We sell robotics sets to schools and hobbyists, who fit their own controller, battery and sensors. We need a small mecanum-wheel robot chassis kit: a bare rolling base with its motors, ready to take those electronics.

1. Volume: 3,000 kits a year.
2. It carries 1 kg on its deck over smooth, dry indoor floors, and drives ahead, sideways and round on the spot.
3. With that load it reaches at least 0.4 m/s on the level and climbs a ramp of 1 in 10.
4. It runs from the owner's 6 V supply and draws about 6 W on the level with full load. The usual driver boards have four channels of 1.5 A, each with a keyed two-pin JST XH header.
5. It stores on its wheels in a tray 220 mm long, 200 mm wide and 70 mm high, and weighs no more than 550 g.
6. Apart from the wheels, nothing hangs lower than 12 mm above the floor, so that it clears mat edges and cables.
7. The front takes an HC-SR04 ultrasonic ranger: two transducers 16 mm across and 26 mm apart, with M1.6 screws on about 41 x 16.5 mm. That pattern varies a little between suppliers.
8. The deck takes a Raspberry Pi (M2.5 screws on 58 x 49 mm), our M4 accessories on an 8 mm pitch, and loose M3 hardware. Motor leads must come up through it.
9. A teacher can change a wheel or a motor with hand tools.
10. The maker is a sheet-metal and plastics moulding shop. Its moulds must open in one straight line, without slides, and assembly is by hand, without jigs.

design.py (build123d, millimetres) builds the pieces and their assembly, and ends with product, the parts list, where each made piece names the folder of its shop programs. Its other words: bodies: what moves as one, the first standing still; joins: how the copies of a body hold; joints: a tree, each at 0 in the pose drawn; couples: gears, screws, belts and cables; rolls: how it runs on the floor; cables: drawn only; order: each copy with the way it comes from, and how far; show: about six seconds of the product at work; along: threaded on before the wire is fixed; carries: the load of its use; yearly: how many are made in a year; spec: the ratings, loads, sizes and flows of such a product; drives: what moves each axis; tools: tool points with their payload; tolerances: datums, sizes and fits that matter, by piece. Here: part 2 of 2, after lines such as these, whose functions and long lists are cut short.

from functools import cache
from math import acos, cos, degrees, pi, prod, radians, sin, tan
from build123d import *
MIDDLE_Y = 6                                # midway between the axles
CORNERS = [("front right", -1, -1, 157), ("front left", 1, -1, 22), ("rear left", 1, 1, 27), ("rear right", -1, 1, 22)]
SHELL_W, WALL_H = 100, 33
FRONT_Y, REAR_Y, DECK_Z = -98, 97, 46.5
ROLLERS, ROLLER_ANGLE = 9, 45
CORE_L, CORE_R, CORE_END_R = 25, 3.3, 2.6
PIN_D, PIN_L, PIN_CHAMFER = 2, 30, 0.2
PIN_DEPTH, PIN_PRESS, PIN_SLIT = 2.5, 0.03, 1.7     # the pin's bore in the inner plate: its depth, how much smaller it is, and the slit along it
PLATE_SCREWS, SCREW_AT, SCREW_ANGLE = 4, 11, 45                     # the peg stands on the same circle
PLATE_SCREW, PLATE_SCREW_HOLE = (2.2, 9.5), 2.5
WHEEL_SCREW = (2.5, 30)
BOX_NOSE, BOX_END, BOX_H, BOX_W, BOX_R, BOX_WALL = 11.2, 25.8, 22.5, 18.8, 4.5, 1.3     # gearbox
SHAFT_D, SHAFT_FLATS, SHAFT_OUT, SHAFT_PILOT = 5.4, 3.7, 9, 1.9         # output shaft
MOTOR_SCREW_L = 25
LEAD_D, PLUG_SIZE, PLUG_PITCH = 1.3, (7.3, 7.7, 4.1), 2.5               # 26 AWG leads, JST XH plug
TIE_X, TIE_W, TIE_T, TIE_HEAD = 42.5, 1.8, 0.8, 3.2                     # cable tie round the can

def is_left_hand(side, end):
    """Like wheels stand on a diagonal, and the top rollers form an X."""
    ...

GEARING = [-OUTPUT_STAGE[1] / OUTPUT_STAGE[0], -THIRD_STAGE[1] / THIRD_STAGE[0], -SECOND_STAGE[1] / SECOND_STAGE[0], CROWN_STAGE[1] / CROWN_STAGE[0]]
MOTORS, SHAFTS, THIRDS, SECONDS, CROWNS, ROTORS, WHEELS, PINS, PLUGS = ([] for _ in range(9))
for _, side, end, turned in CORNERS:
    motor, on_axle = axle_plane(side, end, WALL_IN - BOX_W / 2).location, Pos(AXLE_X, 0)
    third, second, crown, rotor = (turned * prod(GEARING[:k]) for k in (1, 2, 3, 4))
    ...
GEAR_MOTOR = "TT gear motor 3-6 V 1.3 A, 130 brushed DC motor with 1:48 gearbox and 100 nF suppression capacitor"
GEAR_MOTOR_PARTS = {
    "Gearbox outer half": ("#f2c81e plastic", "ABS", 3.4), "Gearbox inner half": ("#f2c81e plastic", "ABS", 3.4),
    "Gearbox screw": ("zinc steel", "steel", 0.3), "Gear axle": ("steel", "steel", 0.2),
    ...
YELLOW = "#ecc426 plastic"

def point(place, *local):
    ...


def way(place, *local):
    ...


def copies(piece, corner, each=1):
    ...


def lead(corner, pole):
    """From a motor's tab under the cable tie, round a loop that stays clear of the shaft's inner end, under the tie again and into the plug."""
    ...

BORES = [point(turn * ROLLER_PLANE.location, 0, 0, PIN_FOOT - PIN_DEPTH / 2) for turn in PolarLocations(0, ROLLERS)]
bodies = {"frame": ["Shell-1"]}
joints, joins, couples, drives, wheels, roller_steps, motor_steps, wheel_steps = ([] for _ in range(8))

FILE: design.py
for c, (corner, side, end, _) in enumerate(CORNERS):
    wheel, out, inward = f"{corner} wheel", [side, 0, 0], [-side, 0, 0]
    hand = "Left" if is_left_hand(side, end) else "Right"
    outer_plate, inner_plate = (f"{hand} {which} plate-{c // 2 + 1}" for which in ("outer", "inner"))
    cores, treads, pins = (copies(f"Roller {piece}", c, ROLLERS) for piece in ("core", "tread", "pin"))
    plate_screws, n = copies("Plate screw", c, PLATE_SCREWS), c + 1
    bodies[wheel] = [f"Output shaft-{n}", f"Coupling-{n}", f"Spoked centre-{n}", outer_plate, inner_plate, f"Wheel screw-{n}", *plate_screws, *pins]
    joints.append({"name": wheel, "type": "hinge", "on": "frame", "moves": wheel, "at": point(MOTORS[c]), "axis": [1, 0, 0]})
    # At 6 V: 200 rpm running free, 0.078 N m stalled, 0.03 N m lasting at about 120 rpm.
    drives.append({"joint": wheel, "by": [f"Gearbox outer half-{n}", f"Output shaft-{n}"], "rated": 0.03, "peak": 0.078, "speed": 1200, "brake": False})
    wheels.append([wheel, *treads])

    driver, driver_copy = wheel, f"Output shaft-{n}"
    train = [("third gear", ["Third gear"], THIRDS[c], [1, 0, 0]), ("second gear", ["Second gear"], SECONDS[c], [1, 0, 0]),
             ("crown gear", ["Crown gear"], CROWNS[c], [1, 0, 0]), ("rotor", ["Motor pinion", "Motor rotor"], ROTORS[c] * Pos(BOX_END, 0), [0, -side * end, 0])]
    for (stage, pieces, place, axis), ratio in zip(train, GEARING):
        name = f"{corner} {stage}"
        bodies[name] = [f"{piece}-{n}" for piece in pieces]
        joints.append({"name": name, "type": "hinge", "on": "frame", "moves": name, "at": point(place), "axis": axis})
        couples.append({"follows": name, "drive": driver, "ratio": ratio, "between": [bodies[name][0], driver_copy], "unit": True})
        driver, driver_copy = name, bodies[name][0]

    joins += [[f"Coupling-{n}", f"Output shaft-{n}", "press"], [f"Coupling-{n}", f"Spoked centre-{n}", "press"], *[[pin, inner_plate, "press"] for pin in pins]]
    # The inner plate lies dome down: the nine pins are pressed in and stand by themselves, and each roller slides down its pin.
    build = [{"put": [inner_plate]}, *[{"put": [pin], "from": way(place, 0, 0, 1), "travel": PIN_L} for pin, place in zip(pins, PINS[c])]]
    for k, place in enumerate(PINS[c]):
        name, along = f"{corner} roller {k + 1}", way(place, 0, 0, 1)
        bodies[name] = [cores[k], treads[k]]
        joints.append({"name": name, "type": "hinge", "on": wheel, "moves": name, "at": point(place), "axis": along})
        joins.append([treads[k], cores[k], "overmould"])
        # The tread is not pushed on but moulded over the core
        roller_steps.append({"group": name, "steps": [{"put": [cores[k]]}, {"put": [treads[k]], "from": along, "travel": CORE_L}]})
        build.append({"put": [f"@{name}"], "from": along, "travel": PIN_L})
    build += [{"put": [outer_plate], "from": out, "travel": 25}, {"put": [f"Spoked centre-{n}"], "from": out, "travel": 25}, {"put": plate_screws, "from": inward, "travel": 25}]

    unit = [name for part in GEAR_MOTOR_PARTS for name in copies(part, c, 2 if part in ("Gearbox screw", "Motor terminal") else 1)]
    joins.append([f"Cable tie-{n}", f"Motor stator-{n}", "tie"])
    motor_steps += [{"group": f"{corner} motor", "steps": [{"put": unit}, {"put": [f"Motor plug-{n}"], "from": inward, "travel": 10},     # it comes on the motor's leads
                                                           {"put": [f"Cable tie-{n}"], "in_place": "tied"}]},
                    {"put": [f"@{corner} motor"], "path": [[-side * (SHAFT_OUT + 2), 0, 0], [0, 0, -WALL_H]]},
                    {"put": copies("Motor screw", c, 2), "from": out, "travel": MOTOR_SCREW_L + 2},
                    {"put": copies("Motor nut", c, 2), "from": inward, "travel": 8}]
    wheel_steps += [{"put": [f"Coupling-{n}"], "from": out, "travel": 12}, {"group": wheel, "steps": build}, {"put": [f"@{wheel}"], "from": out, "travel": 30},
                    {"put": [f"Wheel screw-{n}"], "from": out, "travel": 40}]

product = {
    "name": "Mecanum wheel robot chassis kit",
    "yearly": 3000,
    "pieces": {
        "Shell": {"folder": "shell", "material": "aluminium 5052-H32", "finish": "#2c2e2e paint"},
        "Right outer plate": {"folder": "right_outer_plate", "material": "ABS", "finish": YELLOW},
        "Left outer plate": {"folder": "left_outer_plate", "material": "ABS", "finish": YELLOW},
        "Right inner plate": {"folder": "right_inner_plate", "material": "ABS", "finish": YELLOW},
        "Left inner plate": {"folder": "left_inner_plate", "material": "ABS", "finish": YELLOW},
        "Spoked centre": {"folder": "spoked_centre", "material": "ABS", "finish": "black plastic"},
        "Roller core": {"folder": "roller_core", "material": "PA6", "finish": "black plastic"},
        "Roller tread": {"folder": "roller_tread", "material": "TPE", "finish": "black rubber"},
        "Coupling": {"folder": "coupling", "material": "acetal (POM)", "finish": "white plastic"},
        "Roller pin": {"bought": f"model axle pin {PIN_D} h8 x {PIN_L} +-0.1, chamfered, nickel-plated steel", "finish": "steel", "material": "steel", "grams": 0.74},
        "Plate screw": {"bought": "TAPPING {}x{}".format(*PLATE_SCREW)},
        "Wheel screw": {"bought": "TAPPING {}x{}".format(*WHEEL_SCREW)},
        "Motor screw": {"bought": f"ISO7045 M3x{MOTOR_SCREW_L}"},
        "Motor nut": {"bought": "ISO10511 M3"},
        **{part: {"bought": GEAR_MOTOR, "finish": finish, "material": material, "grams": grams} for part, (finish, material, grams) in GEAR_MOTOR_PARTS.items()},
        "Motor plug": {"bought": "JST XH plug, 2 ways, 3 A, crimped on 26 AWG leads", "finish": "white plastic", "material": "PA6", "grams": 0.3},
        "Cable tie": {"bought": f"cable tie 100 x {TIE_W}", "finish": "black plastic", "material": "PA6", "grams": 0.15},
    },
    # The blades that form the pins' bores are ground to size after the first shots.
    "tolerances": {f"{hand} inner plate": {"features": [{"at": [x, y * mirrored, z], "d": PIN_D - PIN_PRESS, "size": [-0.04, 0.025]} for x, y, z in BORES]}
                   for hand, mirrored in (("Right", 1), ("Left", -1))},
    "bodies": bodies,
    "joins": joins,
    "joints": joints,
    "couples": couples,
    "drives": drives,
    "rolls": {"along": [0, -1, 0], "wheels": wheels},       # it also slides sideways and spins, when wheels run against each other
    "tools": [{"on": "Shell-1", "at": [0, MIDDLE_Y, DECK_Z], "payload_kg": 1}],
    "carries": [{"on": ["Shell-1"], "newtons": 10}],
    # The kit has no supply, board, brake, encoder or stop button; its owner's controller takes the four plugs.
    # Motor rail: the owner's battery, fuse and switch, 6 V, 0.7 A running free and 5.2 A with all four stalled.
    # Each motor: one reversible H-bridge channel of 1.3 A, by its own JST XH plug (3 A) and a red and a black 26 AWG lead.
    # The leads are soldered to the tabs. Their loops pay out through the ties as far as the owner draws the plugs up through the deck's openings.
    "cables": [{"d": LEAD_D, "finish": finish, "through": lead(c, pole)} for c in range(len(CORNERS)) for pole, finish in ((1, "red plastic"), (-1, "black plastic"))],
    "order": [{"put": ["Shell-1"]}, *motor_steps, *roller_steps, *wheel_steps],
    "show": [{"move": {"roll": 250}, "seconds": 2}, {"move": {"roll": -100}, "seconds": 2}, {"move": {"roll": 0}, "seconds": 1},
             {"move": {name: 360 for name in bodies if "roller" in name}, "seconds": 1}],
    "spec": {"grams": 455, "volts": 6, "watts": 6},
}
